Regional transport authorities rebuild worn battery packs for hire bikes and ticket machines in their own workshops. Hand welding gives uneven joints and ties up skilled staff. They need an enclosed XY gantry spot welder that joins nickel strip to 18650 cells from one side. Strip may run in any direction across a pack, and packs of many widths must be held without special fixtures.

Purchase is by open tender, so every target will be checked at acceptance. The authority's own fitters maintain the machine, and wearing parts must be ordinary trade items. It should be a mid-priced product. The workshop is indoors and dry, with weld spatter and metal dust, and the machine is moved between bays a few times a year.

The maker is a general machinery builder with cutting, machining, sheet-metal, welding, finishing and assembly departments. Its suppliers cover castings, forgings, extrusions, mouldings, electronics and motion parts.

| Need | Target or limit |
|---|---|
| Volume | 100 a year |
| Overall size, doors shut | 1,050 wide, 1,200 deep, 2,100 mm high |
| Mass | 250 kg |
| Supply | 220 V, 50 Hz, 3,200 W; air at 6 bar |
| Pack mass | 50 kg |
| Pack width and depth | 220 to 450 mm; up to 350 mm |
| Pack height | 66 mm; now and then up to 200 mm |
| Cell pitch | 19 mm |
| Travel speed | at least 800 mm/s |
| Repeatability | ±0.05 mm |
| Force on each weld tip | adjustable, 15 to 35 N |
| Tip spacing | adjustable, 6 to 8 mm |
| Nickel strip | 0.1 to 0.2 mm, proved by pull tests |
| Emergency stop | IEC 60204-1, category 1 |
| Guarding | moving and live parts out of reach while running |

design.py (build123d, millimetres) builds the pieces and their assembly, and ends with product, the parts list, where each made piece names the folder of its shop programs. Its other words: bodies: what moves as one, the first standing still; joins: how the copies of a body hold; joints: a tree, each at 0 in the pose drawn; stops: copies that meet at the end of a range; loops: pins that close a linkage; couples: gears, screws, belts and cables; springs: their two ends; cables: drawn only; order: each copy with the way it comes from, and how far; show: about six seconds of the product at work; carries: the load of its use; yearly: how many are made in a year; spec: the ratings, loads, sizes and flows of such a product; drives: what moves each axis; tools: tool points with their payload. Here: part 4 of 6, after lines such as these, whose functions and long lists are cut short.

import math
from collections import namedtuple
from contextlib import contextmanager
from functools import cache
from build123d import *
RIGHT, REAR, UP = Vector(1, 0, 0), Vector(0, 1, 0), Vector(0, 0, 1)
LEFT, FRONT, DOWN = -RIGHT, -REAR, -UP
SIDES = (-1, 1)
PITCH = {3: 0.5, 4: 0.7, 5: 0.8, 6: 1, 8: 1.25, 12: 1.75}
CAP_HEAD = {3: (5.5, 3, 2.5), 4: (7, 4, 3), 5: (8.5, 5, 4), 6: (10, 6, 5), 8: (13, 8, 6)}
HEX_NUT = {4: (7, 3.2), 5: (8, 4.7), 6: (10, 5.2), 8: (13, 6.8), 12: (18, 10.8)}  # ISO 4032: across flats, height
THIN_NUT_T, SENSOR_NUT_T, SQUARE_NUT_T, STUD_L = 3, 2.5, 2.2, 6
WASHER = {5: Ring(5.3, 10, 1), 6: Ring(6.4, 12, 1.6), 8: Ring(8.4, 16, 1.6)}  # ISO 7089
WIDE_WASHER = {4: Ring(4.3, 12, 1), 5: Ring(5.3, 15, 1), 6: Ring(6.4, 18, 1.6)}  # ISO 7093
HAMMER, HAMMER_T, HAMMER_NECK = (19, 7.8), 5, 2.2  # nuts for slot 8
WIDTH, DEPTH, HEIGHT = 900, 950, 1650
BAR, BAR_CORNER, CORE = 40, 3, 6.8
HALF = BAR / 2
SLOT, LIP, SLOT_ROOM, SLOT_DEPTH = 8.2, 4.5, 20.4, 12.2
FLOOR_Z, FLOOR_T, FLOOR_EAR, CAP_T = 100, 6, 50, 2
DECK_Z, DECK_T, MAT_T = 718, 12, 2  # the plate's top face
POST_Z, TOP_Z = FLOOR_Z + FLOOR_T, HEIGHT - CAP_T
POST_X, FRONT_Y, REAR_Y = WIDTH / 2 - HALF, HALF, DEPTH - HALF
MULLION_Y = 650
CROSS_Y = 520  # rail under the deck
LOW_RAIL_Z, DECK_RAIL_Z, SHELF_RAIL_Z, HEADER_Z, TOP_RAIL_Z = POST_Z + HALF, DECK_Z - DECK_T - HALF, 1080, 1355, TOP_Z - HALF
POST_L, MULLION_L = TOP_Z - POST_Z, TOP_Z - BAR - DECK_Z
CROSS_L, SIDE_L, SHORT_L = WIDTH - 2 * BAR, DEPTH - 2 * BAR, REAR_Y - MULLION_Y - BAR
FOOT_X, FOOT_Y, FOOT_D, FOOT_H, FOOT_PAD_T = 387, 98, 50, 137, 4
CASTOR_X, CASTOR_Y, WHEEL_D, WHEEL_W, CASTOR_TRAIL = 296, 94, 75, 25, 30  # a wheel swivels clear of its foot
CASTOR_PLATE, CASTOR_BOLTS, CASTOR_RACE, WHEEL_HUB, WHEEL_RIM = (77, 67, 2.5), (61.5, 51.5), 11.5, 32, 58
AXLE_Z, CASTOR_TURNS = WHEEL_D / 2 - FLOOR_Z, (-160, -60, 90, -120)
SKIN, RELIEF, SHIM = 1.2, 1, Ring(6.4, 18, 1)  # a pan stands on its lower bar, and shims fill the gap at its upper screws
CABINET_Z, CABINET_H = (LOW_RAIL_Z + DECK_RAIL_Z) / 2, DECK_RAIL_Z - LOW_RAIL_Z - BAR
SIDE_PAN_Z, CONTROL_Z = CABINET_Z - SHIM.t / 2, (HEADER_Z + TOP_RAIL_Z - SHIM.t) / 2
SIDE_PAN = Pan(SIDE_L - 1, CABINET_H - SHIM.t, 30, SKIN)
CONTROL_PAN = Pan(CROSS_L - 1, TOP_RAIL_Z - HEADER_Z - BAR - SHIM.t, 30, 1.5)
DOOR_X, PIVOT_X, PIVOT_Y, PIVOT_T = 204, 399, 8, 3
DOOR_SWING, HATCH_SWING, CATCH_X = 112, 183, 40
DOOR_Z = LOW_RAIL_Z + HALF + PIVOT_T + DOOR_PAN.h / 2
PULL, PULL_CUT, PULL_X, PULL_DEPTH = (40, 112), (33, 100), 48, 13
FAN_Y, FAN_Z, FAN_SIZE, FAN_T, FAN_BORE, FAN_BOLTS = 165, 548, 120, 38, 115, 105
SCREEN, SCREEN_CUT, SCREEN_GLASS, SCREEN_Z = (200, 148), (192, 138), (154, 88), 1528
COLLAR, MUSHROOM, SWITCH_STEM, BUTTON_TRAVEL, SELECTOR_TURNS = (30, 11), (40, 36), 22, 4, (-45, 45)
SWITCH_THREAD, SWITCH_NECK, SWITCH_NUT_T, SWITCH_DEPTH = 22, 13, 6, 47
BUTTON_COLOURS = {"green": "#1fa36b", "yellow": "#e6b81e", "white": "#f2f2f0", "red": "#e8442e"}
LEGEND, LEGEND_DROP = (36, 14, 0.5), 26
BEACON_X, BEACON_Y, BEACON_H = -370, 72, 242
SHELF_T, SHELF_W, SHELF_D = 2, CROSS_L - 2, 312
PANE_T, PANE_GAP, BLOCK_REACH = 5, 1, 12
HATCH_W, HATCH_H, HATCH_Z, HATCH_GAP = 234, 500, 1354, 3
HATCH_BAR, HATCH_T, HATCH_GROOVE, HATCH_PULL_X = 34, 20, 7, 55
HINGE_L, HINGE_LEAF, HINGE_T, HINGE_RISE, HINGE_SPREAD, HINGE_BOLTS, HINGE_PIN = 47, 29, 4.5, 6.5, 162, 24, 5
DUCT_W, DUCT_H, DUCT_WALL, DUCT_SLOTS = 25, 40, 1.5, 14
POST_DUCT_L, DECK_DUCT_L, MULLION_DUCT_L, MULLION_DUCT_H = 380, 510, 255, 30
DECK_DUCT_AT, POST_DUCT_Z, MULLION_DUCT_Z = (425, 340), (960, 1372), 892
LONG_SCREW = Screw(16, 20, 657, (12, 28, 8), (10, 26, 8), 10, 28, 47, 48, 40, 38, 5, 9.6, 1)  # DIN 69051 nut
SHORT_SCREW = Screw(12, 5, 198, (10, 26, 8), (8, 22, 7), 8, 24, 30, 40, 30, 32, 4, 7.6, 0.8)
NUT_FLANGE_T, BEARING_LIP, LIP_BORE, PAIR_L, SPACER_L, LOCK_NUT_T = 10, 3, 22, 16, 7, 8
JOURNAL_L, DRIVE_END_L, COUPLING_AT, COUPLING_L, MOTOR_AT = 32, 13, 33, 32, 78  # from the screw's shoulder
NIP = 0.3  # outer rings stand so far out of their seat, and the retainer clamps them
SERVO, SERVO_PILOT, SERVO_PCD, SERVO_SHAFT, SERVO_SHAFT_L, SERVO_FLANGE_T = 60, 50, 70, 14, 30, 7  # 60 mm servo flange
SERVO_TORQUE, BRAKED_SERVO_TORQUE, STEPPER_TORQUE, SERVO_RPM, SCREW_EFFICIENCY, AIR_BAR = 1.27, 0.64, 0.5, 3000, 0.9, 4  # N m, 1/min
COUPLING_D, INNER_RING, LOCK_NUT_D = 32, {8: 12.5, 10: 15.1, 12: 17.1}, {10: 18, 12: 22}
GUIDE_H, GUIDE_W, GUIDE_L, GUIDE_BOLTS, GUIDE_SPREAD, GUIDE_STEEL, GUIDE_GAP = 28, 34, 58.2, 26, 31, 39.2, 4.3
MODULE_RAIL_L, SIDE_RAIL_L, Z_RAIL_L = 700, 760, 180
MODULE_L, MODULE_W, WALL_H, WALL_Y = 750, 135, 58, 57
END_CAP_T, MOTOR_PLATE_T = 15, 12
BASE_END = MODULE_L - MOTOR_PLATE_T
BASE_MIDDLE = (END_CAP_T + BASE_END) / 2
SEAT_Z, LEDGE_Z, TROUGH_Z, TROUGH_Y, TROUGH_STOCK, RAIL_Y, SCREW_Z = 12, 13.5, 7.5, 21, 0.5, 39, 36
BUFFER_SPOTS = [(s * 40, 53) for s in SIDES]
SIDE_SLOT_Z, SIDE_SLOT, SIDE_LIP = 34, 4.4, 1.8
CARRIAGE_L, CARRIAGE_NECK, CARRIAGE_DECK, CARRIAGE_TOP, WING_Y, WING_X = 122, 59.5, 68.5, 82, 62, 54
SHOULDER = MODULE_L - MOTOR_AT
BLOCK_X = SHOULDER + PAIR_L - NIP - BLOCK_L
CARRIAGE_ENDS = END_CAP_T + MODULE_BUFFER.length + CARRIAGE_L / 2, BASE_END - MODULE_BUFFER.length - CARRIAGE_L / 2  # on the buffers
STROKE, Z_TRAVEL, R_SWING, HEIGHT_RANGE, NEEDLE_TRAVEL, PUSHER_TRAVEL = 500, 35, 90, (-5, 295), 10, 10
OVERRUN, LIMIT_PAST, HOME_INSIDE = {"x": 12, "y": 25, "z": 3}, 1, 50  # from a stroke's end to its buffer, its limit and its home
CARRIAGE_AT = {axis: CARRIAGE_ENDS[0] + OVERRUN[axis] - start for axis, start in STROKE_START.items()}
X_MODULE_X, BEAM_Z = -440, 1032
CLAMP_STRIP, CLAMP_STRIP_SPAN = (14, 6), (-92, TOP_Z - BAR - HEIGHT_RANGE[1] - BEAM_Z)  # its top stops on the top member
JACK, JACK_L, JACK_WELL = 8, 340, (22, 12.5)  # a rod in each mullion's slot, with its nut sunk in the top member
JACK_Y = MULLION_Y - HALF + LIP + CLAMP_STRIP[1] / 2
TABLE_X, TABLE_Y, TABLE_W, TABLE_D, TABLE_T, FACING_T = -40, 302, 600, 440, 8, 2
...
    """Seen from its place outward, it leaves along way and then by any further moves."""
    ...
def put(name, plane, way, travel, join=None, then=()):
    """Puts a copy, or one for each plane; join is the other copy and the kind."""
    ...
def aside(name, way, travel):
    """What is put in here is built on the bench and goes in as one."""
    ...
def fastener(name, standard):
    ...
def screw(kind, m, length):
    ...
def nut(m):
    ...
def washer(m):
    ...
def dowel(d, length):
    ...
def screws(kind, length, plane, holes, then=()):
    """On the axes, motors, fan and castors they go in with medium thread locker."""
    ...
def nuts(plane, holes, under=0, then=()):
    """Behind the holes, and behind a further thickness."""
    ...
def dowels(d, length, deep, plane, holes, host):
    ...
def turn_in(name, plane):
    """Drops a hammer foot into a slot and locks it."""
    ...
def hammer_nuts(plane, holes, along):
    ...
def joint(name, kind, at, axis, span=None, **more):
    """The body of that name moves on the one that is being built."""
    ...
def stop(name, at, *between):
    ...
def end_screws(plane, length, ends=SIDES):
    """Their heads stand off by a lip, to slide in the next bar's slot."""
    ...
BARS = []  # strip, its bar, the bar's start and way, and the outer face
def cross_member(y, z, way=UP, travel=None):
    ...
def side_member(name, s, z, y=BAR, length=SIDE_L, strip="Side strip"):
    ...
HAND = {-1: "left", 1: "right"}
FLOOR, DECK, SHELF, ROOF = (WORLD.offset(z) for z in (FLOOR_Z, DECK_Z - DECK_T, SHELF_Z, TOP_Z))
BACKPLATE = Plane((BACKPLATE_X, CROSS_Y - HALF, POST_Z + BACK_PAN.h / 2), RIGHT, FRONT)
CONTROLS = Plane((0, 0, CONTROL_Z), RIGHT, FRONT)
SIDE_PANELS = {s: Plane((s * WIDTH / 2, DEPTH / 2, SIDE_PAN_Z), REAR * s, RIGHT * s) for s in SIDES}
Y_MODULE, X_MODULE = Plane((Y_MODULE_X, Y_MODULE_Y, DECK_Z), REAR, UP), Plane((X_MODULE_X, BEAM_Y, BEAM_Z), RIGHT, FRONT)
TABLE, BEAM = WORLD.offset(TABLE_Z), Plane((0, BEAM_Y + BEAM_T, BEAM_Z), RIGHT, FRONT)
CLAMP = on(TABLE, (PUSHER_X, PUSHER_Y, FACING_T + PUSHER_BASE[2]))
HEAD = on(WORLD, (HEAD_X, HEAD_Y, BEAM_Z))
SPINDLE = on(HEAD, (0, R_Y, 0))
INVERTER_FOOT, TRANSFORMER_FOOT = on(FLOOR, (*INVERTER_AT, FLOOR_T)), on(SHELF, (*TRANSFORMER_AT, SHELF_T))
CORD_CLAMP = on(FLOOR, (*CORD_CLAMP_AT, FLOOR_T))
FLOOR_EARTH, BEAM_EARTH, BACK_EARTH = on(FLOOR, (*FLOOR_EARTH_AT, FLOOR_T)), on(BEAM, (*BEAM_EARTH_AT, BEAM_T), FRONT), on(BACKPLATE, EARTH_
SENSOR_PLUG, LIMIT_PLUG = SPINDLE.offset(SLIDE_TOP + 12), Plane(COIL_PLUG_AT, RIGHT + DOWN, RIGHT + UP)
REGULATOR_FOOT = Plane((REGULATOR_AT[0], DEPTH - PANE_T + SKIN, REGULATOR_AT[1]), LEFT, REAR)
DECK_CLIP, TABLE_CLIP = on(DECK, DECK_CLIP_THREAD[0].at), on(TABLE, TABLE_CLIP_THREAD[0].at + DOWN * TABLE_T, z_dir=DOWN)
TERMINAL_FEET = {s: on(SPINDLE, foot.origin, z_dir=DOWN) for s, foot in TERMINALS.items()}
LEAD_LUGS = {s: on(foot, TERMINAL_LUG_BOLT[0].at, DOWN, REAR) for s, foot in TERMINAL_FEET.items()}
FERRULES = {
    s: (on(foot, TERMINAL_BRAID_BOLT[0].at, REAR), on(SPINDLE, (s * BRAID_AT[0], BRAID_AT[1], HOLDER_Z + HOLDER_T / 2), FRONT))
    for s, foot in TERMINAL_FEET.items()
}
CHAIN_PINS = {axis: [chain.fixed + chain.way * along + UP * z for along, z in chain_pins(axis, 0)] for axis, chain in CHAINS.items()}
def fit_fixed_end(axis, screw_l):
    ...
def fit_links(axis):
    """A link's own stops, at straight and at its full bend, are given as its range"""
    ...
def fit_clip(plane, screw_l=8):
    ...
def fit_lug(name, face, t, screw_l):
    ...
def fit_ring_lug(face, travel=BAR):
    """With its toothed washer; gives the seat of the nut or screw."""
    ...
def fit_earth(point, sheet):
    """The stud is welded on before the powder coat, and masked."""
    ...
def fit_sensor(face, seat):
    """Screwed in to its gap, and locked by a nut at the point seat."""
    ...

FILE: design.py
def fit_base():
    put("Floor plate", FLOOR, UP, BAR)
    for k, (spot, turn) in enumerate(zip(CASTOR_SPOTS, CASTOR_TURNS), 1):
        plate = on(FLOOR, spot)
        fork = raised(plate, 0, turn)
        axle, swivel, wheel = on(fork, (CASTOR_TRAIL, 0, AXLE_Z), z_dir=REAR), f"castor {k}", f"wheel {k}"
        step([copy("Castor plate", plate), copy("Castor fork", fork, swivel), copy("Castor wheel", axle, wheel), copy("Castor tread", axle, wheel)], DOWN, BAR)
        joint(swivel, "hinge", plate.origin, UP)
        with moving(swivel):
            joint(wheel, "hinge", axle.origin, axle.z_dir)
    screws("Cap", 16, FLOOR, FLOOR_CASTOR_BOLTS)
    for hole, outward in zip(FLOOR_CASTOR_BOLTS, len(CASTOR_SPOTS) * corners(WHEEL_D)):
        nuts(FLOOR, [hole], CASTOR_PLATE[2], [Vector(outward)])
    for k, spot in enumerate(FOOT_SPOTS, 1):
        foot = on(WORLD, spot)
        with aside(f"foot {k}", DOWN, BAR):
            step([copy("Levelling foot", foot), copy("Foot pad", foot)], UP, BAR)
            put(nut(12), foot.offset(FLOOR_Z - HEX_NUT[12][1]), UP, 50)
        put(nut(12), foot.offset(POST_Z), UP, BAR)
    put("Front post", [on(FLOOR, (s * POST_X, FRONT_Y, FLOOR_T)) for s in SIDES], UP, BAR)
    put("Rear post", [on(FLOOR, (s * POST_X, REAR_Y, FLOOR_T)) for s in SIDES], UP, BAR)
    for k, s in enumerate(SIDES, 1):
        for name, y, face in (("Front post", FRONT_Y, FRONT), ("Rear post", REAR_Y, REAR)):
            BARS.extend(("Post strip", f"{name}-{k}", Vector(s * POST_X, y, POST_Z), UP, way) for way in (face, RIGHT * s))
    screws("Button", 20, FLOOR, FLOOR_POST_BOLTS)
    for s, y in zip(SIDES, (FRONT_Y, REAR_Y)):
        cross_member(y, LOW_RAIL_Z)
        with aside(f"{HAND[s]} low member", UP, HEIGHT):
            side_member("Side member", s, LOW_RAIL_Z)


def fit_electrics():
    put("Weld inverter", INVERTER_FOOT, UP, HEIGHT)
    screws("Button", 8, INVERTER_FOOT, INVERTER_BOLTS)
    put("Cord clamp", CORD_CLAMP, UP, HEIGHT)
    screws("Button", 8, CORD_CLAMP, clip_bolt(CORD_CLIP))
    put(screw("Button", 6, 8), fit_ring_lug(FLOOR_EARTH, HEIGHT), UP, HEIGHT)
    with aside("backplate", UP, HEIGHT):
        put("Backplate", BACKPLATE, FRONT, BAR)
        for name, (at, holes) in zip(3 * ["Servo drive"] + ["Stepper drive", "Motion controller", "DIN rail"], MOUNTS):
            put(name, on(BACKPLATE, at), FRONT, 150)
            screws("Button", 6 if holes is DIN_BOLTS else 8, on(BACKPLATE, at), holes)
        for name, (places, *_) in DIN_UNITS.items():
            put(name, [on(BACKPLATE, (DIN_AT[0] + x, DIN_AT[1])) for x in places], FRONT, 150, ("DIN rail-1", "snap"))
        for name, at, length, holes in (("Air valve", VALVE_AT, 25, VALVE_BOLTS), ("Power supply", SUPPLY_AT, 6, SUPPLY_BOLTS)):
            put(name, on(BACKPLATE, at), FRONT, 150)
            screws("Cap", length, on(BACKPLATE, at) if holes is VALVE_BOLTS else BACKPLATE, holes)
        board = on(BACKPLATE, (*BOARD_AT, BOARD_LIFT))
        put("Board standoff", [on(board, (h.at.X, h.at.Y, -BOARD_LIFT)) for h in BOARD_HOLES], FRONT, 150)
        put("Firing board", board, FRONT, 150)
        screws("Cap", 6, board, BOARD_HOLES)
        duct = put("Duct", on(BACKPLATE, BACK_DUCT_AT), FRONT, 150)
        screws("Button", 12, on(BACKPLATE, BACK_DUCT_AT), duct_holes(POST_DUCT_L))
        put("Earth stud", fit_ring_lug(BACK_EARTH, 150), FRONT, 150)
        nuts(BACKPLATE, BACK_STUDS)
        put("Duct lid", on(BACKPLATE, (*BACK_DUCT_AT, DUCT_H)), FRONT, 150, (duct, "snap"))
    screws("Button", 10, BACKPLATE, BACKPLATE_BOLTS[:2], [REAR * BAR, UP * HEIGHT])


def fit_deck():
    for y in (FRONT_Y, REAR_Y):
        cross_member(y, DECK_RAIL_Z)
    with aside("deck frame", UP, HEIGHT):
        cross_member(CROSS_Y, DECK_RAIL_Z)
        hammer_nuts(BACKPLATE, BACKPLATE_BOLTS[2:], RIGHT)
        for s in SIDES:
            with aside(f"{HAND[s]} deck member", FRONT, DEPTH / 2):
                side_member("Deck member", s, DECK_RAIL_Z)
    screws("Button", 12, BACKPLATE, BACKPLATE_BOLTS[2:])
    hammer_nuts(DECK, DECK_BOLTS, None)
    with aside("deck", UP, HEIGHT):
        deck = put("Deck plate", DECK, UP, BAR)
        dowels(5, 20, 10, DECK, DECK_DOWELS, deck)
        fit_module("y", Y_MODULE)
        screws("Cap", 20, DECK, DECK_MODULE_BOLTS)
        put("Deck grommet", [on(DECK, (*at, DECK_T)) for at in (RISER_HOLE_AT, DUCT_HOLE_AT, CONDUIT_AT)], UP, 100)
    screws("Sunk", 20, DECK, DECK_BOLTS)
    put("Deck mat", DECK.offset(DECK_T), UP, HEIGHT, (deck, "glue"))


def fit_rail(name, plane, length, body, middle):
    """A rail, and two guides that run on from its -x end."""
    put(f"{name} rail", plane, plane.z_dir, 100)
    screws("Cap", 20, plane, rail_bolts(length))
    with moving(body):
        for s in reversed(SIDES):
            put(f"{name} guide", on(plane, (middle + s * GUIDE_SPREAD, 0)), -plane.x_dir, length / 2 + middle + 2 * GUIDE_L)


def fit_bearing(size, plane, way, body):
    step([copy(f"Bearing {size} outer ring", plane), copy(f"Bearing {size} inner ring", plane, body)], way, BAR)


def fit_retainer(plane):
    put("Bearing retainer", plane, plane.z_dir, BAR)
    screws("Cap", 12, plane, RETAINER_HOLES)


def fit_lock_nut(d, plane):
    put(f"Spacer {d}", plane, plane.z_dir, BAR)
    put(f"Lock nut M{d}", plane.offset(SPACER_L), plane.z_dir, BAR)


def fit_screw(axis, kind, shoulder, rider, rider_plane, seat):
    """Into the bearing block: the fixed pair, the screw with its nut and coupling, the rider and the floating bearing."""
    s, fixed, floating = {"Long": (LONG_SCREW, 7001, 6000), "Short": (SHORT_SCREW, 7000, 608)}[kind]
    out, turning = shoulder.z_dir, f"{axis} screw"
    for z in (0, PAIR_L / 2):
        fit_bearing(fixed, shoulder.offset(z), out, turning)
    fit_retainer(shoulder.offset(PAIR_L))
    with moving(axis), aside(f"{axis} rider", -out, 80):
        pair = step([copy(f"{kind} ball screw", shoulder, turning), copy(f"{kind} ball nut", seat)], -out, BAR)
        put(rider, rider_plane, -seat.z_dir, s.length + 2 * BAR)
        screws("Button", 20, seat, nut_bolts(s))
    with moving(turning):
        fit_lock_nut(s.fixed[0], shoulder.offset(PAIR_L))
        put(f"Coupling {s.drive}", raised(shoulder, COUPLING_AT, 90), out, BAR, (pair[0], "clamp"))
    tail = shoulder.offset(-s.length - s.floating[2])
    fit_bearing(floating, tail, -out, turning)
    with moving(turning):
        put(f"Circlip {s.floating[0]}", tail.offset(-s.clip), -out, 10, (pair[0], "snap"))
    joint(turning, "hinge", shoulder.origin, out)
    COUPLES.append({"follows": turning, "drive": axis, "ratio": -360 / s.lead, "between": pair, "unit": True})


def fit_servo(axis, name, s, shoulder, turn, torque, **more):
    flange, coupling = raised(shoulder, MOTOR_AT, turn), last(f"Coupling {s.drive}")
    motor = step([copy(name, flange), copy(f"{name} rotor", flange, f"{axis} screw")], flange.z_dir, BAR)
    screws("Cap", 16, flange, SERVO_BOLTS)
    with moving(f"{axis} screw"):
        screws("Cap", 12, raised(shoulder, COUPLING_AT, 90), COUPLING_BOLTS)
    JOINS.append([coupling, motor[1], "clamp"])
    thrust = round(SCREW_EFFICIENCY * torque * math.tau / s.lead * 1000)
    DRIVES.append({"joint": axis, "by": motor, "rated": thrust, "peak": 3 * thrust, "speed": SERVO_RPM / 60 * s.lead, **more})


def fit_flat_sensor(plane):
    put("Flat sensor", plane, plane.z_dir, 100)
    screws("Cap", 8, plane, FLAT_SENSOR_BOLT)

def fit_module(axis, base):
    up, out, middle = base.z_dir, base.x_dir, CARRIAGE_AT[axis]
    support, carriage, end = (on(base, (x, 0)) for x in (BLOCK_X, middle, BASE_END))
    shoulder, span = on(base, (SHOULDER, 0, SCREW_Z), REAR, RIGHT), [x - middle for x in CARRIAGE_ENDS]
    joint(axis, "slide", carriage.origin + up * SCREW_Z, out, span)
    with aside(f"{axis} module", up, 100):
        channel = put("Module base", base, up, BAR)
        for holes in BASE_DOWELS:
            dowels(4, 16, 10, base, holes, channel)
        if axis == "x":
            for x in reversed(TRAY_BOLT_X):
                put("Square nut", on(WORLD, (x, CHAIN_Y, TRAY_Z - SIDE_LIP - SQUARE_NUT_T)), LEFT, MODULE_L)
        for spot in sensor_spots(axis):
            fit_flat_sensor(on(base, (*spot, TROUGH_Z)))
        for s in SIDES:
            fit_rail("Module", on(base, (BASE_MIDDLE, s * RAIL_Y, SEAT_Z)), MODULE_RAIL_L, axis, middle - BASE_MIDDLE)
        with aside(f"{axis} screw", up, 100):
            put("Bearing block", support, up, BAR)
            fit_screw(axis, "Long", shoulder, "Carriage", carriage, on(carriage, (-CARRIAGE_L / 2, 0, SCREW_Z), REAR, LEFT))
        screws("Sunk", 16, base, BEARING_BLOCK_BOLTS)
        with moving(axis):
            screws("Cap", 25, carriage, CARRIAGE_BOLTS)
            dowels(5, 16, 9, carriage, [h for h in CARRIAGE_HOLES if h.kind == "ream"], last("Carriage"))
        for s, at, (name, plate, x, bolts) in zip(SIDES, span, (("End cap", base, END_CAP_T, END_CAP_BOLTS), ("Motor plate", end, BASE_END, MOTOR_PLATE_BOLTS))):
            with aside(f"{axis} {name.lower()}", out * s, BAR):
                put(name, plate, up, BAR)
                put("Module buffer", [on(base, (x, *spot), REAR, LEFT * s) for spot in BUFFER_SPOTS], -out * s, BAR)
            screws("Cap", 20, plate, bolts)
            stop(axis, at, last("Carriage"), last("Module buffer"))
        fit_servo(axis, "Servo", LONG_SCREW, shoulder, -90, SERVO_TORQUE)
        put("Module cover", base, up, BAR)
        screws("Cap", 20, base, END_CAP_COVER_BOLTS)
        screws("Cap", 16, end, MOTOR_PLATE_COVER_BOLTS)


def fit_table():
    middle = SIDE_RAIL_Y + SIDE_RAIL_L / 2
    fit_rail("Side", Plane((SIDE_RAIL_X, middle, DECK_Z), REAR, UP), SIDE_RAIL_L, "y", RISER_Y - middle)
    end = on(WORLD, (SIDE_RAIL_X, SIDE_RAIL_Y - RAIL_STOP[1] / 2, DECK_Z))
    put("Rail stop", end, UP, 100)
    screws("Cap", 30, end, RAIL_STOP_HOLES)
    fit_fixed_end("y", 12)
    fit_clip(DECK_CLIP)
    with moving("y"):
        riser = Plane((SIDE_RAIL_X, RISER_Y, DECK_Z + GUIDE_H), REAR, UP)
        put("Riser", riser, UP, 100)
        screws("Cap", 35, riser, RISER_BOLTS)
        with aside("table", UP, 100):
            table, moving_end = put("Table", TABLE, UP, BAR), Plane(CHAIN_PINS["y"][-1], REAR, DOWN)
            dowels(5, 16, TABLE_T, TABLE, TABLE_FENCE_DOWELS, table)
            put("Small chain moving end", moving_end, DOWN, BAR)
            screws("Sunk", 12, moving_end, chain_bolts(Y_CHAIN))
            fit_clip(TABLE_CLIP)
        screws("Sunk", 16, TABLE, TABLE_BOLTS)
        put("Table facing", TABLE, UP, 100)
        fence, left_fence = (plane.offset(TABLE_Z + FACING_T) for plane in FENCES.values())
        with aside("rear fence", UP, 100):
            put("Rear fence", fence, UP, BAR)
            for s in SIDES:
                eye = on(fence, (s * EYE_X, FENCE_T / 2, EYE_Z))
                put("Photo eye", eye, REAR, BAR)
                screws("Button", 6, eye, EYE_BOLTS)
        put("Left fence", left_fence, UP, 100)
        for plane in (fence, left_fence):
            screws("Cap", 40, plane, FENCE_BOLTS)
        with aside("pusher", UP, 100):
            put("Pusher base", CLAMP, UP, BAR)
            unit = step([copy("Pusher cylinder", CLAMP), copy("Pusher piston", CLAMP, "pusher")], UP, BAR)
            screws("Cap", 35, CLAMP, CYLINDER_FEET)
            put("Air elbow", [on(CLAMP, h.at, REAR) for h in CYLINDER_PORTS], UP, BAR)
            with moving("pusher"):
                put("Pusher plate", CLAMP, LEFT, BAR)
                screws("Cap", 12, CLAMP, PUSHER_HOLES)
        seats = [on(WORLD, (*at, CLAMP.origin.Z)) for at in PUSHER_SPOTS]
        put(washer(6), seats[:2], UP, 100)
        put(screw("Cap", 6, 22), [seat.offset(WASHER[6].t) for seat in seats], UP, 100)
        joint("pusher", "slide", CLAMP.origin + UP * CYLINDER[2] / 2, LEFT, (0, PUSHER_TRAVEL))
    for at in (0, PUSHER_TRAVEL):
        stop("pusher", at, *reversed(unit))
    force = round(AIR_BAR / 10 * len(SIDES) * math.pi * PISTON[0] ** 2 / 4)
    DRIVES.append({"joint": "pusher", "by": unit, "rated": force, "peak": force, "speed": 100})
    fit_links("y")


def fit_jack(s, foot, mullion):
    """With the beam's screws slack it hangs on the two nuts, which lift and level it by 1.25 a turn."""
    name, seat = f"{HAND[s]} jack", on(WORLD, (s * POST_X, JACK_Y, TOP_Z - JACK_WELL[1]))
    with moving("height"), aside(name, DOWN, HEIGHT):
        strip = put("Clamp strip", on(BEAM, (s * POST_X, 0, -LIP), REAR), UP, BAR)
        butt = on(WORLD, (s * POST_X, JACK_Y, BEAM_Z + CLAMP_STRIP_SPAN[1]), z_dir=DOWN)
        rod = put(fastener("Jack rod", f"ROD M{JACK}x{JACK_L}"), butt, UP, BAR, (strip, "weld"))
    put(washer(JACK), seat, UP, BAR)
    with moving(name):
        COUPLES.append({"follows": name, "drive": "height", "ratio": -360 / PITCH[JACK], "between": [put(nut(JACK), seat.offset(WASHER[JACK].t), UP, BAR), rod]})
    joint(name, "hinge", seat.origin, UP, lifts_off=True)  # only the beam's weight keeps the nut down on its washer
    dowels(6, 35, 37.5, foot, HEIGHT_STOP, mullion)
    for at, end in zip(HEIGHT_RANGE, (dowel(6, 35), "Top member")):
        stop("height", at, strip, last(end))


def fit_portal():
    with aside("portal", UP, HEIGHT):
        feet = {s: on(WORLD, (s * POST_X, MULLION_Y, DECK_Z)) for s in SIDES}
        for s, label in zip(SIDES, put("Mullion", list(feet.values()), UP, BAR)):
            BARS.extend((f"{which} mullion strip", label, Vector(s * POST_X, MULLION_Y, low), UP, RIGHT * s) for which, (low, _) in MULLION_STRIPS.items())
        cross_member(MULLION_Y, SHELF_RAIL_Z)
        for k, s in enumerate(SIDES, 1):
            with aside(f"{HAND[s]} shelf member", UP, MULLION_L):
                side_member("Shelf member", s, SHELF_RAIL_Z, MULLION_Y + HALF, SHORT_L, "Shelf strip")
            end_screws(feet[s], MULLION_L, [1])
            with aside(f"{HAND[s]} top member", FRONT, DEPTH / 2):
                side_member("Top member", s, TOP_RAIL_Z)
            fit_jack(s, feet[s], f"Mullion-{k}")
    for s in SIDES:
        screws("Cap", 55, Plane((s * POST_X, BAR, DECK_RAIL_Z), RIGHT, REAR), MULLION_BOLT)
    cross_member(REAR_Y, SHELF_RAIL_Z)
    hammer_nuts(SHELF, SHELF_BOLTS, RIGHT)
    with aside("shelf", UP, MULLION_L):
        fit_earth("shelf", put("Shelf", SHELF, UP, BAR))
        put("Shelf grommet", [on(SHELF, (*at, SHELF_T)) for at in (RISER_HOLE_AT, CONDUIT_AT)], UP, BAR)
        put("Weld transformer", TRANSFORMER_FOOT, UP, BAR)
        screws("Button", 12, TRANSFORMER_FOOT, TRANSFORMER_BOLTS)
        nuts(TRANSFORMER_FOOT, TRANSFORMER_BOLTS, SHELF_T)
        for h in TERMINAL_THREADS:
            fit_lug("Cable lug", on(TRANSFORMER_FOOT, h.at, FRONT), LUG_T, 16)
        put("Terminal cover", TRANSFORMER_FOOT, FRONT, 100)
        screws("Button", 8, TRANSFORMER_FOOT, TERMINAL_COVER_BOLTS)
    screws("Button", 12, SHELF, SHELF_BOLTS)
    put("Conduit", on(WORLD, (*CONDUIT_AT, CONDUIT_Z)), UP, HEIGHT, (last("Shelf grommet"), "press"))


def fit_terminal(s):
    foot = TERMINAL_FEET[s]
    with aside(f"{HAND[s]} terminal", FRONT, 100):
        put("Lead terminal", foot, UP, BAR)
        fit_lug("Braid ferrule", FERRULES[s][0], FERRULE[2], 20)
        fit_lug("Straight lug", LEAD_LUGS[s], LUG_T, 20)
        fit_clip(on(foot, TERMINAL_CLIP_BOLT[0].at, LEFT, REAR), 10)
        for hole in (TERMINAL_BRAID_BOLT, TERMINAL_LUG_BOLT, TERMINAL_CLIP_BOLT):
            nuts(foot, hole)
    screws("Cap", 16, foot, TERMINAL_BOLTS)


def fit_needle(s, body, sensor_hole):
    name, rod = f"{HAND[s]} needle", on(SPINDLE, (s * ROD_X, 0))
    low, high = (rod.offset(COLLAR_Z + WIDE_WASHER[4].t + z) for z in (0, SPRING_FITTED))
    holder, chuck = on(SPINDLE, (0, 0, HOLDER_Z), RIGHT * s, UP * s), on(SPINDLE, (0, 0, HOLDER_Z - (HOLDER_WEB + CHUCK_T) / 2), RIGHT * s)
    under = on(chuck, (CHUCK_BOLT_X, 0, -CHUCK_T / 2), z_dir=DOWN)
    for z in (BUSH[2], 0):
        put("Ball bush", rod.offset(BODY_LOW + z), DOWN, 80)
    keeper = on(SPINDLE, (s * KEEPER_X, 0, BODY_LOW), z_dir=DOWN)
    put("Wide washer M4", keeper, DOWN, BAR)
    put(screw("Cap", 4, 12), keeper.offset(WIDE_WASHER[4].t), DOWN, BAR)
    fit_sensor(at_hole(SPINDLE, sensor_hole, sensor_hole.depth - GUIDE_PIN_D / 2 - NEEDLE_GAP), SPINDLE.from_local_coords(sensor_hole.at))
    with moving(name):
        with aside(f"{HAND[s]} rod", UP, 200):
            put("Guide rod", rod.offset(COLLAR_Z - ROD_L), UP, BAR)
            stop(name, 0, put("Wide washer M4", rod.offset(COLLAR_Z), UP, BAR), body)
            put(screw("Cap", 4, 8), low, UP, BAR)
        with aside(name, DOWN, 80):
            stop(name, NEEDLE_TRAVEL, put("Needle holder", holder, UP, BAR), body)
            put(dowel(GUIDE_PIN_D, GUIDE_PIN_L), on(SPINDLE, (s * GUIDE_PIN_X, GUIDE_PIN_Y, HOLDER_Z - HOLDER_T / 2)), UP, BAR, (last("Needle holder"), "press"))
            jaws = put("Needle chuck", chuck, DOWN, BAR)
            put("Needle", on(SPINDLE, (s * NEEDLE_X, 0, TIP_Z)), DOWN, BAR, (jaws, "clamp"))
            screws("Cap", 12, chuck, CHUCK_CLAMP)
            put("Mica pad", chuck, LEFT * s, 10, (jaws, "glue"))
            put("Wide washer M5", under, DOWN, BAR)
            put(screw("Button", 5, 20), under.offset(WIDE_WASHER[5].t), DOWN, BAR)
            fit_lug("Braid ferrule", FERRULES[s][1], FERRULE[2], 16)
        put(screw("Cap", 4, 16), on(rod, (0, 0, HOLDER_Z - HOLDER_WEB / 2), z_dir=DOWN), DOWN, 50)
    SPRINGS.append({"copy": put("Needle spring", low, UP, 100), "from": [name, xyz(low.origin)], "to": ["r", xyz(high.origin)]})
    put("Spring seat", on(high, (0, 0, SPRING_SEAT_T), z_dir=DOWN), UP, 100)
    put("Spring barrel", rod.offset(BODY_TOP), UP, 100)
    with aside(f"{HAND[s]} force screw", UP, BAR):
        put("Thumb screw", high.offset(SPRING_SEAT_T + THUMB_SCREW_L), UP, BAR)
        put(fastener("Thin nut", "ISO4035 M6"), rod.offset(BODY_TOP + BARREL_H), DOWN, BAR)
    joint(name, "slide", low.origin, UP, (0, NEEDLE_TRAVEL))


def set_screws(m, length, hub, shaft):
    """One bears on the shaft's flat, the other at right angles to it."""
    for way, flat in ((FRONT, FLAT), (RIGHT, 0)):
        head = on(hub, way * (shaft / 2 - flat + length) + UP * PULLEY_HUB_L / 2, UP, way)
        put(screw("Set", m, length), head, head.z_dir, 60)


def fit_turning_head():
    pulley, motor = SPINDLE.offset(PULLEY_Z), on(SPINDLE, (-BELT_CENTRES, 0, SLIDE_TOP + STEPPER_PLATE_T))
    joint("r", "hinge", SPINDLE.origin, UP, (-R_SWING, R_SWING))
    dowels(4, 16, 7, HEAD, SLIDE_DOWELS, last("Z slide"))
    with aside("turning head", FRONT, 100):
        put("Spindle housing", SPINDLE, UP, BAR)
        seat = SPINDLE.offset(HOUSING_LOW + BEARING_LIP)
        fit_bearing(6001, seat, UP, "r")
        step([copy("Outer sleeve", seat.offset(SPINDLE_BEARING[2])), copy("Inner sleeve", seat.offset(SPINDLE_BEARING[2]), "r")], UP, BAR)
        fit_bearing(6001, seat.offset(SPINDLE_BEARING[2] + SLEEVE_L), UP, "r")
        fit_retainer(SPINDLE.offset(HOUSING_TOP + NIP))
        with moving("r"):
            with aside("needle unit", DOWN, 100):
                body = put("Head body", SPINDLE, UP, BAR)
                put("Spindle", SPINDLE, UP, BAR)
                put("Lead bush", at_hole(SPINDLE, SPINDLE_WAY[0], 3), REAR, 10, (last("Spindle"), "glue"))
                screws("Cap", 16, SPINDLE, SPINDLE_BOLTS)
                for s, hole in zip(SIDES, NEEDLE_SENSOR_THREADS):
                    fit_needle(s, body, hole)
            fit_lock_nut(SPINDLE_BEARING[0], SPINDLE.offset(HOUSING_TOP + NIP))
    screws("Cap", 20, SPINDLE, HOUSING_FOOT_BOLTS)
    with moving("r"):
        for s in SIDES:
            fit_terminal(s)
        big = put("Spindle pulley", pulley, UP, BAR)
        set_screws(5, 10, pulley, PULLEY_BORE)
        screws("Cap", 6, pulley, FLAG_THREADS)  # their heads are the home flag and the stops
    with aside("stepper", LEFT, 100):
        plate, shaft = HEAD.offset(SLIDE_TOP), raised(motor, 0, 180 / SMALL_TEETH)
        put("Stepper plate", plate, UP, BAR)
        fit_sensor(on(pulley, (-R_SENSOR_R, 0, PULLEY_L + CAP_HEAD[3][1] + SENSOR_GAP)), plate.from_local_coords(R_SENSOR_THREAD[0].at))
        stepper = step([copy("Stepper", motor), copy("Stepper rotor", shaft, "r motor")], UP, 60)
        put(screw("Cap", 3, 8), [at_hole(motor, h, -STEPPER_PLATE_T) for h in STEPPER_THREADS], DOWN, BAR)
        with moving("r motor"):
            hub = on(shaft, (0, 0, PULLEY_Z + PULLEY_L + PULLEY_HUB_L - SLIDE_TOP - STEPPER_PLATE_T), LEFT, DOWN)
            small = put("Motor pulley", hub, DOWN, BAR)
            set_screws(3, 4, hub, STEPPER_SHAFT)
    step_stack[-1].append({"put": [copy("Timing belt", pulley.offset((PULLEY_HUB_L + PULLEY_L) / 2))], "in_place": "wound"})
    for name, lift in ((washer(5), 0), (screw("Cap", 5, 12), WASHER[5].t)):
        put(name, [at_hole(plate, h, -lift) for h in STEPPER_PLATE_BOLTS], UP, BAR)
    with aside("r stop", UP, 100):  # it follows the belt, and a nut under its head keeps its tip off the pulley
        put(screw("Cap", 4, 16), at_hole(plate, R_STOP_THREAD[0], -HEX_NUT[4][1]), UP, BAR)
        put(nut(4), at_hole(plate, R_STOP_THREAD[0], 0), DOWN, BAR)
    step([copy("Sensor plug", SENSOR_PLUG, "r")], FRONT, BAR)
    joint("r motor", "hinge", motor.origin, UP)
    COUPLES.append({"follows": "r motor", "drive": "r", "between": [small, big], "belt": last("Timing belt")})
    torque = STEPPER_TORQUE * BIG_TEETH / SMALL_TEETH
    DRIVES.append({"joint": "r", "by": stepper, "rated": round(0.8 * torque, 1), "peak": torque, "speed": 360})


def fit_head():
    shoulder, support, foot, top = on(HEAD, (*Z_AXIS, Z_SHOULDER), LEFT), HEAD.offset(Z_BLOCK_Z), HEAD.offset(Z_PLATE_LOW), HEAD.offset(Z_PLATE_TOP)
    span = -Z_TRAVEL - OVERRUN["z"], OVERRUN["z"]
    joint("z", "slide", HEAD.from_local_coords((*Z_AXIS, SLIDE_Z)), UP, span, after={"x": 2 * FENCE_T})  # parked, it stands over the left fence
    with aside("head", FRONT, 120):
        plate = put("Z plate", HEAD, FRONT, BAR)
        dowels(4, 10, 7, HEAD, Z_RAIL_DOWELS, plate)
        dowels(4, 16, 9, HEAD, Z_MOTOR_DOWELS, plate)
        for z in Z_SENSOR_ZS:
            fit_flat_sensor(on(HEAD, (Z_FLAG_X, -Z_PLATE_T, z), UP, FRONT))
        fit_rail("Z", on(HEAD, (Z_RAIL_X, -Z_PLATE_T, Z_RAIL_Z), UP, FRONT), Z_RAIL_L, "z", SLIDE_Z - Z_RAIL_Z)
        with aside("z screw", FRONT, 100):
            put("Z bearing block", support, UP, BAR)
            high = put("Buffer", on(support, (Z_SCREW_X, Z_BUFFER_Y), z_dir=DOWN), DOWN, BAR)
            fit_screw("z", "Short", shoulder, "Z slide", HEAD, shoulder.offset(SLIDE_TOP - Z_SHOULDER))
        dowels(4, 16, 18, HEAD, Z_SUPPORT_DOWELS[0], plate)
        screws("Cap", 16, HEAD, Z_BEARING_BOLTS)
        with moving("z"):
            screws("Cap", 16, HEAD, SLIDE_BOLTS)
            put("Z flag", HEAD, LEFT, BAR)
            screws("Cap", 16, HEAD, Z_FLAG_BOLTS)
        with aside("z foot", DOWN, BAR):
            put("Z foot", foot, UP, BAR)
            low = put("Buffer", on(foot, (Z_SCREW_X, Z_BUFFER_Y, END_CAP_T)), UP, BAR)
        dowels(4, 16, 18, HEAD, Z_SUPPORT_DOWELS[1], plate)
        screws("Cap", 16, HEAD, Z_FOOT_BOLTS)
        put("Z motor plate", top, UP, BAR)
        screws("Cap", 25, top, Z_MOTOR_PLATE_BOLTS)
        fit_servo("z", "Braked servo", SHORT_SCREW, shoulder, 90, BRAKED_SERVO_TORQUE, brake=True)
        cover, bracket = on(support, (Z_SCREW_X, Z_BLOCK_FRONT - Z_COVER.t, Z_COVER.h / 2), z_dir=FRONT), on(HEAD, (BRACKET_X, 0, BRACKET_Z))
        put("Z cover", cover, FRONT, 60)
        screws("Button", 8, cover, Z_COVER_BOLTS)
        put("Chain bracket", bracket, REAR, BAR)
        screws("Cap", 12, bracket, BRACKET_BOLTS)
        with moving("z"):
            fit_turning_head()
        put("Lead arm", top, UP, 150)
        screws("Sunk", 16, top, ARM_BOLTS)
        for s, hole in zip(SIDES, ARM_THREADS):
            fit_clip(on(top, hole.at, RIGHT * s))
    screws("Cap", 16, HEAD, Z_PLATE_BOLTS)
    for at, buffer in zip(span, (low, high)):
        stop("z", at, last("Z slide"), buffer)

def fit_beam():
    moving_end = Plane(CHAIN_PINS["x"][-1], LEFT, UP)
    joint("height", "slide", BEAM.origin, UP, HEIGHT_RANGE, holds_by=["Beam plate-1", "Mullion-1"])
    with moving("height"):
        with aside("beam", RIGHT, WIDTH + BAR):
            plate = put("Beam plate", BEAM, FRONT, BAR)
            dowels(5, 20, 9, BEAM, BEAM_DOWELS, plate)
            fit_module("x", X_MODULE)
            screws("Sunk", 20, BEAM, BEAM_MODULE_BOLTS)
            put(screw("Button", 6, 10), fit_ring_lug(BEAM_EARTH, 150), FRONT, 150)
            put("Chain tray", Plane((TRAY_X, CHAIN_Y, TRAY_Z), REAR, DOWN), UP, BAR)
            put(screw("Button", 4, 6), on(WORLD, (TRAY_BOLT_X[-1], CHAIN_Y, TRAY_Z + TRAY.t)), UP, BAR)
            fit_fixed_end("x", 10)
            put("Limit plug", LIMIT_PLUG, FRONT, BAR)
            with moving("x"):
                fit_head()
                put("Chain moving end", moving_end, UP, 150)
                screws("Sunk", 10, moving_end, chain_bolts(X_CHAIN))
                nuts(moving_end, chain_bolts(X_CHAIN), BRACKET_T, [REAR * 100])
        for name, lift in (("Wide washer", 0), (screw("Cap", 6, 22), WIDE_WASHER[6].t)):
            put(name, [at_hole(BEAM, h, -lift) for h in BEAM_CLAMP_BOLTS], FRONT, 320, then=[LEFT * WIDTH])
    fit_links("x")


def fit_roof():
    for y, z in ((FRONT_Y, HEADER_Z), (FRONT_Y, TOP_RAIL_Z), (REAR_Y, TOP_RAIL_Z)):
        cross_member(y, z)
    hammer_nuts(ROOF, ROOF_BOLTS, None)
    with aside("roof", UP, BAR):
        put("Roof", ROOF, UP, BAR)
        beacon = on(ROOF, (BEACON_X, BEACON_Y, SKIN))
        step([copy("Beacon base", beacon), copy("Beacon lens", beacon)], UP, BAR)
        screws("Button", 10, ROOF, BEACON_BOLTS)
        for s, hole in zip(SIDES, BEACON_FOOT):
            nuts(beacon, [hole], then=[REAR * s * BAR, UP * BEACON_H])
        fit_earth("roof", last("Roof"))
    screws("Button", 10, ROOF, ROOF_BOLTS)
    for k, s in enumerate(SIDES, 1):
        for name, y in (("Front post", FRONT_Y), ("Rear post", REAR_Y)):
            put("Post cap", on(ROOF, (s * POST_X, y)), UP, BAR, (f"{name}-{k}", "press"))


def fit_ducts():
    uprights = [Plane((POST_X, BAR, z), UP, REAR) for z in POST_DUCT_Z]
    for name, plane, length, height in (
        *[("Duct", p, POST_DUCT_L, DUCT_H) for p in uprights],
        ("Mullion duct", Plane((CROSS_L / 2, MULLION_Y, MULLION_DUCT_Z), UP, LEFT), MULLION_DUCT_L, MULLION_DUCT_H),
        ("Deck duct", Plane((*DECK_DUCT_AT, DECK_Z), REAR, UP), DECK_DUCT_L, DUCT_H),
    ):
        if name != "Deck duct":
            hammer_nuts(plane, duct_holes(length), UP)
        duct = put(name, plane, plane.z_dir, 100)
        for hole in duct_holes(length):
            screws("Button", 10, plane, [hole], [plane.z_dir * 100])
        put(f"{name} lid", plane.offset(height), plane.z_dir, 100, (duct, "snap"))


@contextmanager
def panel(name, pan, plane, way_out):
    upper = [h._replace(depth=h.depth + SHIM.t) for h in PANEL_BOLTS[pan][2:]]
    hammer_nuts(plane, PANEL_BOLTS[pan][:2] + upper, plane.x_dir)
    with aside(f"{name.lower()} {len(PLACES.get(name, [])) + 1}", plane.z_dir, 80):
        yield put(name, plane, plane.z_dir, BAR)
    put("Panel shim", [at_hole(plane, h, h.depth) for h in upper], plane.z_dir, BAR)
    screws("Button", 10, plane, PANEL_BOLTS[pan], way_out)


def fit_switch(name, piece, spot, host, turn=0):
    face = on(CONTROLS, spot)
    step([copy(f"{name.capitalize()} collar", face), copy(piece, raised(face, 0, turn))], FRONT, BAR)
    put(f"{name.capitalize()} nut", face.offset(-CONTROL_PAN.t - SWITCH_NUT_T), REAR, 60)
    put(f"{name.capitalize()} contacts", face, REAR, 60)
    put("Legend plate", on(face, (0, -LEGEND_DROP - (8 if turn else 0))), FRONT, 10, (host, "glue"))


def fit_controls():
    with panel("Control panel", CONTROL_PAN, CONTROLS, [REAR * 100, LEFT * WIDTH]) as host:
        fit_earth("controls", host)
        face = on(CONTROLS, (0, SCREEN_Z - CONTROL_Z))
        step([copy("Touch screen", face), copy("Screen glass", face)], FRONT, BAR)
        clips = [on(face, (x, y), FRONT * x) for x, y in CLIP_SPOTS]
        for clip in clips:
            put("Screen clip", clip, FRONT, 4.5, then=[clip.y_dir * 6, REAR * 60])
        put(screw("Cap", 4, 20), [on(clip, (0, CLIP_THREAD[0].at.Y, -CONTROL_PAN.t - 20), z_dir=DOWN) for clip in clips], REAR, BAR)
        for colour, spot in zip(BUTTON_COLOURS, BUTTON_SPOTS):
            fit_switch(f"{colour} button", f"{colour.capitalize()} button cap", spot, host)
        fit_switch("emergency stop", "Stop mushroom", BUTTON_SPOTS[-1], host)
        for spot, turn in zip(SELECTOR_SPOTS, SELECTOR_TURNS):
            fit_switch("selector", "Selector knob", spot, host, turn)


def fit_door(s):
    name, face = f"{HAND[s]} door", Plane((s * DOOR_X, 0, DOOR_Z), RIGHT * s, FRONT)
    pivots = [Plane((s * PIVOT_X, PIVOT_Y, CABINET_Z + k * (CABINET_H - PIVOT_T) / 2), RIGHT * s, UP * s) for k in SIDES]
    bolts = [PIVOT_BOLT if k != s else from_behind(PIVOT_BOLT) for k in SIDES]
    catch = Plane((s * CATCH_X, FRONT_Y, DECK_RAIL_Z - HALF), RIGHT, DOWN)
    for plane, holes in (*zip(pivots, bolts), (catch, CATCH_BOLT)):
        hammer_nuts(plane, holes, RIGHT)
    put("Door catch", catch, DOWN, BAR)
    screws("Cap", 30, catch, CATCH_BOLT)
    with aside(name, FRONT, 60):
        with moving(name):
            door = put("Door", face, FRONT, BAR)
            fit_earth(name, door)
            put("Door pull", on(face, (PULL_X - DOOR_X, 0)), FRONT, BAR, (door, "snap"))
        for k, pivot in zip(SIDES, pivots):
            plate = put("Pivot plate", pivot, UP * k, BAR)
            put(dowel(4, 10), Plane(pivot.origin + UP * k * PIVOT_T / 2, z_dir=DOWN * k), UP * k, BAR, (plate, "press"))
    for plane, holes in zip(pivots, bolts):
        screws("Button", 12, plane, holes, [REAR * BAR, RIGHT * s * 100])
    joint(name, "hinge", pivots[0].origin, UP * s, (0, DOOR_SWING), holds_by="hand")  # shut, its magnet holds it
    stop(name, 0, door, last("Door catch"))


def fit_cabinet():
    for s in SIDES:
        fit_door(s)
    for s, plane in SIDE_PANELS.items():
        with panel("Side panel", SIDE_PAN, plane, [LEFT * s * 35, REAR * DEPTH]) as sheet:
            fit_earth(f"{HAND[s]} panel", sheet)
            guard, fan = on(plane, FAN_SPOT), on(plane, (*FAN_SPOT, -SKIN), z_dir=DOWN)
            put("Panel grommet", on(plane, INLET_SPOT), plane.z_dir, BAR)
            put("Fan guard", guard, plane.z_dir, BAR)
            if s < 0:
                step([copy("Fan frame", fan), copy("Fan rotor", fan, "fan")], fan.z_dir, BAR)
                joint("fan", "hinge", fan.origin, fan.z_dir)
                put("Fan guard", fan.offset(FAN_T), fan.z_dir, BAR)
                screws("Button", 8, fan.offset(FAN_T), GUARD_BOLTS)
            screws("Button", 8, guard, GUARD_BOLTS)
            if s > 0:  # the air inlet
                nuts(guard, GUARD_BOLTS, SKIN)


REAR_WALL = Plane((0, REAR_Y, 0), RIGHT, FRONT)
PANES = [  # piece, opening, the frame's middle plane, outward, thickness
    *[
        (f"{HAND[s].capitalize()} {name} window", window, Plane((s * POST_X, 0, 0), REAR, RIGHT), RIGHT * s, PANE_T)
        for s in SIDES for name, window in (("side", SIDE_WINDOW), ("quarter", QUARTER_WINDOW))
    ],
    ("Lower rear window", LOW_WINDOW, REAR_WALL, REAR, PANE_T), ("Upper rear window", HIGH_WINDOW, REAR_WALL, REAR, PANE_T),
    ("Rear panel", REAR_COVER, REAR_WALL, REAR, SKIN),
]


def fit_panel_blocks():
    for _, window, wall, out, _ in PANES:
        for at, way in window_spots(window):
            stand = heading(wall, Vector(way))
            foot = Plane(wall.from_local_coords(at) - stand * BLOCK_REACH, out.cross(stand), stand)
            host = min(BARS, key=lambda b: (foot.origin - b[2]).cross(b[3]).length + BAR * abs(b[3].dot(stand)))[1]
            JOINS.append([turn_in("Panel block", foot), host, "clamp"])


def fit_hatch(s, post):
    name, out = f"{HAND[s]} hatch", RIGHT * s
    hatch = Plane((s * (WIDTH - HATCH_T) / 2, (MULLION_Y + REAR_Y) / 2, HATCH_Z), REAR, DOWN * s)
    hinges = [on(hatch, (-HATCH_W / 2 - HATCH_GAP, HATCH_T / 2, k * HINGE_SPREAD)) for k in SIDES]
    keep = Plane((s * POST_X, REAR_Y - HALF, HATCH_Z), out.cross(FRONT), FRONT)
    catch = turn_in("Hatch catch", keep)
    JOINS.append([catch, post, "clamp"])
    for hinge in hinges:
        hammer_nuts(hinge, LEAF_BOLTS[-1], UP)
    with moving(name), aside(name, out, BAR):
        pane = put(f"{name.capitalize()} pane", on(hatch, z_dir=REAR), out, BAR)
        put("Hatch pull", on(hatch, (HATCH_PULL_X, PANE_T / 2), z_dir=REAR), out, BAR, (pane, "snap"))
        for k in SIDES:
            put("Hatch rail", on(hatch, (-HATCH_RAIL_L / 2, 0, k * (HATCH_H - HATCH_BAR) / 2), DOWN * k, RIGHT), hatch.z_dir * k, BAR)
        for k, stile in zip(SIDES, ("Hinge stile", "Hatch stile")):
            plane = on(hatch, (k * (HATCH_W - HATCH_BAR) / 2, 0, -HATCH_H / 2), LEFT * k)
            put(stile, plane, REAR * k, BAR)
            screws("Cap", 35, plane, STILE_BOLTS)
        put("Strike plate", keep, -out, BAR, (last("Hatch stile"), "glue"))
        for hinge in hinges:
            step([copy("Frame leaf", hinge, "frame"), copy("Hatch leaf", hinge)], out, BAR)
            screws("Sunk", 12, hinge, LEAF_BOLTS[1])
    for hinge in hinges:
        screws("Sunk", 16, hinge, LEAF_BOLTS[-1])
    joint(name, "hinge", hinges[0].origin + out * HINGE_RISE, DOWN * s, (0, HATCH_SWING), holds_by="hand")  # shut, its magnet holds it
    stop(name, 0, last("Strike plate"), catch)


def fit_glazing():
    for k, s in enumerate(SIDES, 1):
        fit_hatch(s, f"Rear post-{k}")
    for name, window, wall, out, thickness in PANES:
        seat = out * (HALF - PANE_T)
        middle = Plane(wall.from_local_coords(window_middle(window)) + seat + out * thickness / 2, wall.x_dir, wall.z_dir)
        if window is REAR_COVER:
            with aside("rear panel", out, BAR):
                fit_earth("rear panel", put(name, middle, out, BAR))
                put("Filter regulator", REGULATOR_FOOT, out, BAR)
                screws("Button", 10, REGULATOR_FOOT, REGULATOR_BOLTS)
                nuts(REGULATOR_FOOT, REGULATOR_BOLTS, SKIN)
        else:
            put(name, middle, out, BAR)
        heads = [Plane(wall.from_local_coords(at) + seat + out * thickness, z_dir=out) for at, _ in window_spots(window)]
        put(screw("Button", 5, 12 if window is REAR_COVER else 16), heads, out, BAR)
    for name, host, start, way, out in BARS:
        put(name, Plane(start + out * HALF, out.cross(way), way), out, BAR, (host, "snap"))


for stage in (fit_base, fit_electrics, fit_deck, fit_table, fit_portal, fit_beam, fit_roof, fit_panel_blocks, fit_ducts, fit_controls, fit_cabinet, fit_glazing):
    stage()


# ---- The pieces

def made(material, finish, *names, **more):
    return {name: {"folder": name.lower().replace(" ", "_"), "material": material, "finish": finish, **more} for name in names}


def thread(d, pitch, start, end, male=False):
    return {"male": male, "d": d, "pitch": pitch, "from": [0, 0, start], "to": [0, 0, end]}


def threads(holes):
    return [{"male": False, "d": h.d, "pitch": h.pitch, "from": xyz(h.at), "to": xyz(h.at + h.way * h.depth)} for h in holes]


def bought(title, *parts, **more):
    """Each part of the unit is its name, material, finish, grams and any threads."""
    return {
        name: {"bought": title, "material": material, "finish": finish, "grams": grams, **({"threads": cut} if cut else {}), **more}
        for name, material, finish, grams, *cut in parts
    }


def profile_rail(name, length):
    return bought(
        f"linear guide 15: profile rail {length} long with two carriages, 9.8 kN",
        (f"{name} rail", "bearing steel", "blackened steel", round(1.45 * length)), (f"{name} guide", "bearing steel", "ground steel", 180, *threads(GUIDE_THREADS)),
    )


def ball_screw(kind, s, grams):
    return {
        **bought(
            f"ball screw and nut {s.d} x {s.lead}, thread {s.length} long, ends machined",
            (f"{kind} ball screw", "bearing steel", "bright steel", grams[0], thread(s.d, s.lead, -s.length, 0, True), thread(s.fixed[0], 1, PAIR_L + 4, JOURNAL_L, True)),
            (f"{kind} ball nut", "bearing steel", "grey steel", grams[1], thread(s.d, s.lead, -s.nut_l, NUT_FLANGE_T)),
        ),
        **bought(f"clamp coupling {COUPLING_D} x {COUPLING_L}, bores {s.drive} and {SERVO_SHAFT}, 6 N m", (f"Coupling {s.drive}", "aluminium", "aluminium", 55, *threads(COUPLING_THREADS))),
        **bought(f"external circlip DIN 471 {s.floating[0]} x {s.clip}", (f"Circlip {s.floating[0]}", "spring steel", "blackened steel", 0.4), flexible=True),
        **bought(f"self-locking bearing nut M{s.fixed[0]}x1", (f"Lock nut M{s.fixed[0]}", "steel", "blackened steel", 14, thread(s.fixed[0], 1, 0, LOCK_NUT_T))),
    }


def bearing(size, title, grams):
    return bought(title, (f"Bearing {size} inner ring", "bearing steel", "ground steel", grams[0]), (f"Bearing {size} outer ring", "bearing steel", "ground steel", grams[1]))


def switch(name, title, piece, colour, collar):
    return bought(
        title, (f"{name} collar", "PA6", collar, 15, thread(SWITCH_THREAD, 1, 0, -SWITCH_NECK, True)), (piece, "PC", colour, 5),
        (f"{name} nut", "PA6", BLACK, 3, thread(SWITCH_THREAD, 1, 0, SWITCH_NUT_T)), (f"{name} contacts", "PA6", BLACK, 25),
    )


def cable_chain(chain, grams):
    size = chain.size
    return bought(
        f"cable chain {size.h - 6} x {size.w - 2 * size.wall}, pitch {size.pitch}, radius {size.r:.0f}, {size.links} links and two ends with strain relief ties",
        *[(f"{chain.name} {part}", "PA6-GF30", "#3d3f3c plastic", grams) for part in ("link", "fixed end", "moving end")],
    )


def duct(name, length, height):
    return bought(f"slotted wiring duct {DUCT_W} x {height} with lid, {length} long", (name, "PVC", DUCT_GREY, length // 6), (f"{name} lid", "PVC", DUCT_GREY, length // 15))


PROFILE, PLATE, SHEET = "aluminium 6063-T6", "aluminium 6061-T6", "steel DC01"
BLUE, BEIGE, BLACK, DUCT_GREY, EARTH_GREEN = "#2a7fdc paint", "#b9b496 paint", "black plastic", "#b9c0c4 plastic", "#b5c522 plastic"
BACKING_PAPER, TINT, LIT_TINT = "#a5682f plastic", "#2b211d plastic", "#55281f plastic"

PIECES = {
    **made(PROFILE, "aluminium", "Front post", "Rear post", "Mullion", "Cross member", "Side member", "Top member", "Deck member", "Shelf member"),
    **made(PROFILE, "aluminium", "Hatch rail", "Hatch stile", "Hinge stile", "Module base", "Module cover"),
    **made("PVC", "#1f6fd6 plastic", "Post strip", "Cross strip", "Side strip", "Shelf strip", *[f"{which} mullion strip" for which in MULLION_STRIPS]),
    **made(PLATE, "aluminium", "Floor plate", "Deck plate", "Beam plate", "End cap", "Motor plate", "Bearing block", "Carriage"),
    **made(PLATE, "aluminium", "Table", "Riser", "Rail stop", "Rear fence", "Left fence", "Pusher base", "Pusher plate"),
    **made(PLATE, "black anodised aluminium", "Z plate", "Z foot", "Z bearing block", "Z motor plate", "Z slide", "Spindle housing", "Lead arm"),
    **made(PLATE, "aluminium", "Spring barrel", threads=[thread(BARREL_THREAD, 1, -BARREL_THREAD_L, -2, True), thread(6, 1, BARREL_H - BARREL_ROOF, BARREL_H)]),
    **made(SHEET, BLUE, "Control panel", "Door"),
    **made(SHEET, BEIGE, "Side panel", "Rear panel"),
    **made(SHEET, "#dedccb paint", "Roof", "Shelf"),
    **made(SHEET, "black paint", "Z cover", "Chain tray", "Chain bracket"),
    **made("aluminium 5052-H32", "aluminium", "Backplate"),
    **made("mild steel S235", "zinc steel", "Pivot plate", "Clamp strip", "Bearing retainer", "Stepper plate", "Z flag"),
    **made("rubber NBR", "#0c7a4b plastic", "Deck mat"),
    **made("acrylic", BACKING_PAPER, "Left side window", folder="side_window"),
    **made("acrylic", BACKING_PAPER, "Left quarter window", folder="quarter_window"),
    **made("acrylic", BACKING_PAPER, "Left hatch pane", folder="hatch_pane"),
    **made("acrylic", TINT, "Right side window", folder="side_window"),
    **made("acrylic", TINT, "Right quarter window", folder="quarter_window"),
    **made("acrylic", TINT, "Right hatch pane", folder="hatch_pane"),
    **made("acrylic", TINT, "Lower rear window"),
    **made("acrylic", LIT_TINT, "Upper rear window"),
    **made("phenolic laminate", "#a3c98f plastic", "Table facing"),
    **made("phenolic laminate", "#3a2c22 plastic", "Head body", threads=threads([h for h in BODY_HOLES if h.kind == "tap"])),
    **made("stainless steel 303", "stainless steel", "Spindle", "Spacer 10", "Spacer 12", "Inner sleeve", "Outer sleeve"),
    **made("copper", "copper", "Needle holder", "Needle chuck", "Lead terminal"),
    **made("hardened shaft steel", "ground steel", "Guide rod"),
    **made("acetal (POM)", "white plastic", "Spring seat"),
    **made("spring steel", "bright steel", "Needle spring"),
    **made("FR4", "green", "Firing board"),
    **bought("quarter-turn hammer-head nut M6 for slot 8", ("Hammer nut", "mild steel", "zinc steel", 4.6, thread(6, 1, HAMMER_NECK - LIP, -LIP - HAMMER_T))),
    **bought("square nut DIN 562 M4", ("Square nut", "mild steel", "zinc steel", 0.7, thread(4, 0.7, 0, SQUARE_NUT_T))),
    **bought("hexagon standoff M3 x 10, male-female, brass", ("Board standoff", "brass", "brass", 2, thread(3, 0.5, 0, -STUD_L, True), thread(3, 0.5, BOARD_LIFT, BOARD_LIFT - STUD_L - 1))),
    "Earth stud": {"bought": "ISO4762 M6x12"},
    **bought("weld stud M6 x 10, ISO 13918 PT, steel 4.8, copper plated", ("Weld stud", "mild steel S235", "copper plated steel", 1.9, thread(6, 1, 2, 10, True))),
    **bought("toothed lock washer DIN 6798 A 6.4", ("Toothed washer", "spring steel", "zinc steel", 0.3)),
    **bought("crimp ring terminal M6, 2.5 mm2, tinned", ("Ring lug", "copper", "tin", 1.5)),
    **bought("wide washer DIN 9021, 6.4 x 18 x 1.6", ("Wide washer", "mild steel", "zinc steel", 2.8)),
    **bought("large washer M4, ISO 7093, 4.3 x 12 x 1", ("Wide washer M4", "mild steel", "zinc steel", 0.8)),
    **bought("large washer M5, ISO 7093, 5.3 x 15 x 1", ("Wide washer M5", "mild steel", "zinc steel", 1.2)),
    **bought("spring lock washer M8, DIN 127 B, 8.1 x 14.8 x 2", ("Spring washer", "spring steel", "zinc steel", 1.8)),
    **bought("shim washers 6.4 x 18, stacked to suit the gap of about 1", ("Panel shim", "mild steel", "zinc steel", 1.7)),
    **bought("end cap for profile 40 x 40", ("Post cap", "PA6", BLACK, 4)),
    **bought("levelling foot M12 x 100, base 50, 500 kg", ("Levelling foot", "mild steel", "zinc steel", 230, thread(12, 1.75, 37, FOOT_H, True)), ("Foot pad", "rubber", "black rubber", 10)),
    **bought(
        "swivel castor, top plate 77 x 67, 75 x 25 polyurethane, 100 kg", ("Castor plate", "mild steel", "zinc steel", 110), ("Castor fork", "mild steel", "zinc steel", 235),
        ("Castor wheel", "PP", "#d9d9d6 plastic", 40), ("Castor tread", "TPU", "#9c1526 plastic", 50),
    ),
    **bought("recessed pull 112 x 40, snap-in, for 1.2 sheet", ("Door pull", "ABS", "#d8d9dc plastic", 18)),
    **bought("recessed pull 112 x 40, snap-in, for 5 sheet", ("Hatch pull", "ABS", "#d8d9dc plastic", 18)),
    **bought("magnetic door catch for profile 40, 40 N", ("Door catch", "PA6", BLACK, 30)),
    **bought("magnetic door stop, 25 N, quarter-turn clip for slot 8", ("Hatch catch", "PA6", BLACK, 18)),
    **bought("strike plate 24 x 18 for a magnetic catch, self-adhesive", ("Strike plate", "mild steel", "zinc steel", 5)),
    **bought("panel block M5, quarter-turn clip for slot 8", ("Panel block", "PA6-GF30", BLACK, 14, *threads(BLOCK_THREAD))),
    **bought("profile hinge 47 x 58, zinc die-cast", ("Frame leaf", "zinc", "chrome", 40), ("Hatch leaf", "zinc", "chrome", 35)),
    **duct("Duct", POST_DUCT_L, DUCT_H), **duct("Deck duct", DECK_DUCT_L, DUCT_H), **duct("Mullion duct", MULLION_DUCT_L, MULLION_DUCT_H),
    **bought("rubber grommet 40 x 32 x 1.2", ("Panel grommet", "rubber", "black rubber", 5)),
    **bought(f"rubber grommet 40 x {SHELF_GROMMET_BORE} x 2", ("Shelf grommet", "rubber", "black rubber", 5)),
    **bought("rubber grommet 40 x 32 x 12", ("Deck grommet", "rubber", "black rubber", 10)),
    **bought("nylon P-clip 9.5, M6", ("Cord clamp", "PA6", BLACK, 1.6)),
    **bought("nylon P-clip 10, M4", ("Lead clip", "PA6", BLACK, 1)),
    **bought(f"rigid PVC conduit {CONDUIT[1]}, heavy gauge, {CONDUIT[2]} long", ("Conduit", "PVC", DUCT_GREY, 150)),
    **bought("nylon cable bush 5.4 x 4.4", ("Lead bush", "PA6", BLACK, 0.03)),
    **bought("axial fan 120 x 38, 220 V 20 W", ("Fan frame", "aluminium", "black paint", 420, *threads(FAN_THREADS)), ("Fan rotor", "PBT-GF30", BLACK, 110)),
    **bought("wire fan guard 120", ("Fan guard", "mild steel", "chrome", 40)),
    **bought("folding LED signal beacon with buzzer, 24 V 2 W", ("Beacon base", "ABS", "#f3efdf plastic", 170), ("Beacon lens", "PC", "#f7ee7a plastic", 50)),
    **bought("7-inch touch screen, 24 V 7 W", ("Touch screen", "ABS", "#b9b3b6 plastic", 550), ("Screen glass", "glass", "#f7f5f0 plastic", 50)),
    **bought("panel mounting clip M4 for touch screen", ("Screen clip", "PA6-GF30", BLACK, 2, *threads(CLIP_THREAD))),
    **{
        name: entry for colour, shade in BUTTON_COLOURS.items()
        for name, entry in switch(f"{colour.capitalize()} button", f"push button 22 mm, {colour}, momentary, 24 V 3 A", f"{colour.capitalize()} button cap", *2 * [shade + " plastic"]).items()
    },
    **switch("Emergency stop", "emergency stop 22 mm, head 40, twist release, 2 NC, 24 V 3 A", "Stop mushroom", "#e8392c plastic", BLACK),
    **switch("Selector", "selector switch 22 mm, two positions, 24 V 3 A", "Selector knob", BLACK, "chrome"),
    **bought("blank legend plate 36 x 14, self-adhesive", ("Legend plate", "PVC", "white plastic", 0.3)),
    **profile_rail("Module", MODULE_RAIL_L), **profile_rail("Side", SIDE_RAIL_L), **profile_rail("Z", Z_RAIL_L),
    **ball_screw("Long", LONG_SCREW, (980, 230)), **ball_screw("Short", SHORT_SCREW, (180, 130)),
    **bearing(7001, "angular contact ball bearing 7001, 12 x 28 x 8, sealed", (7, 14)), **bearing(7000, "angular contact ball bearing 7000, 10 x 26 x 8, sealed", (6, 13)),
    **{f"Bearing {size} {which} ring": {"bought": f"BEARING {size}"} for size in (608, 6000, 6001) for which in ("inner", "outer")},
    **bought("AC servo motor 60 mm, 220 V 400 W, 1.27 N m, 17-bit encoder", ("Servo", "aluminium", "black paint", 1150), ("Servo rotor", "steel", "bright steel", 85)),
    **bought("AC servo motor 60 mm, 220 V 200 W, 0.64 N m, 17-bit encoder, 24 V brake", ("Braked servo", "aluminium", "black paint", 1250), ("Braked servo rotor", "steel", "bright steel", 85)),
    **bought("closed-loop stepper motor NEMA 17, 24 V 2 A, 0.5 N m, with encoder", ("Stepper", "steel", "black paint", 440, *threads(STEPPER_THREADS)), ("Stepper rotor", "steel", "bright steel", 10)),
    **bought("timing pulley HTD 3M, 60 teeth, bore 10, face tapped twice M3", ("Spindle pulley", "aluminium", "aluminium", 95, *threads(BIG_PULLEY_THREADS))),
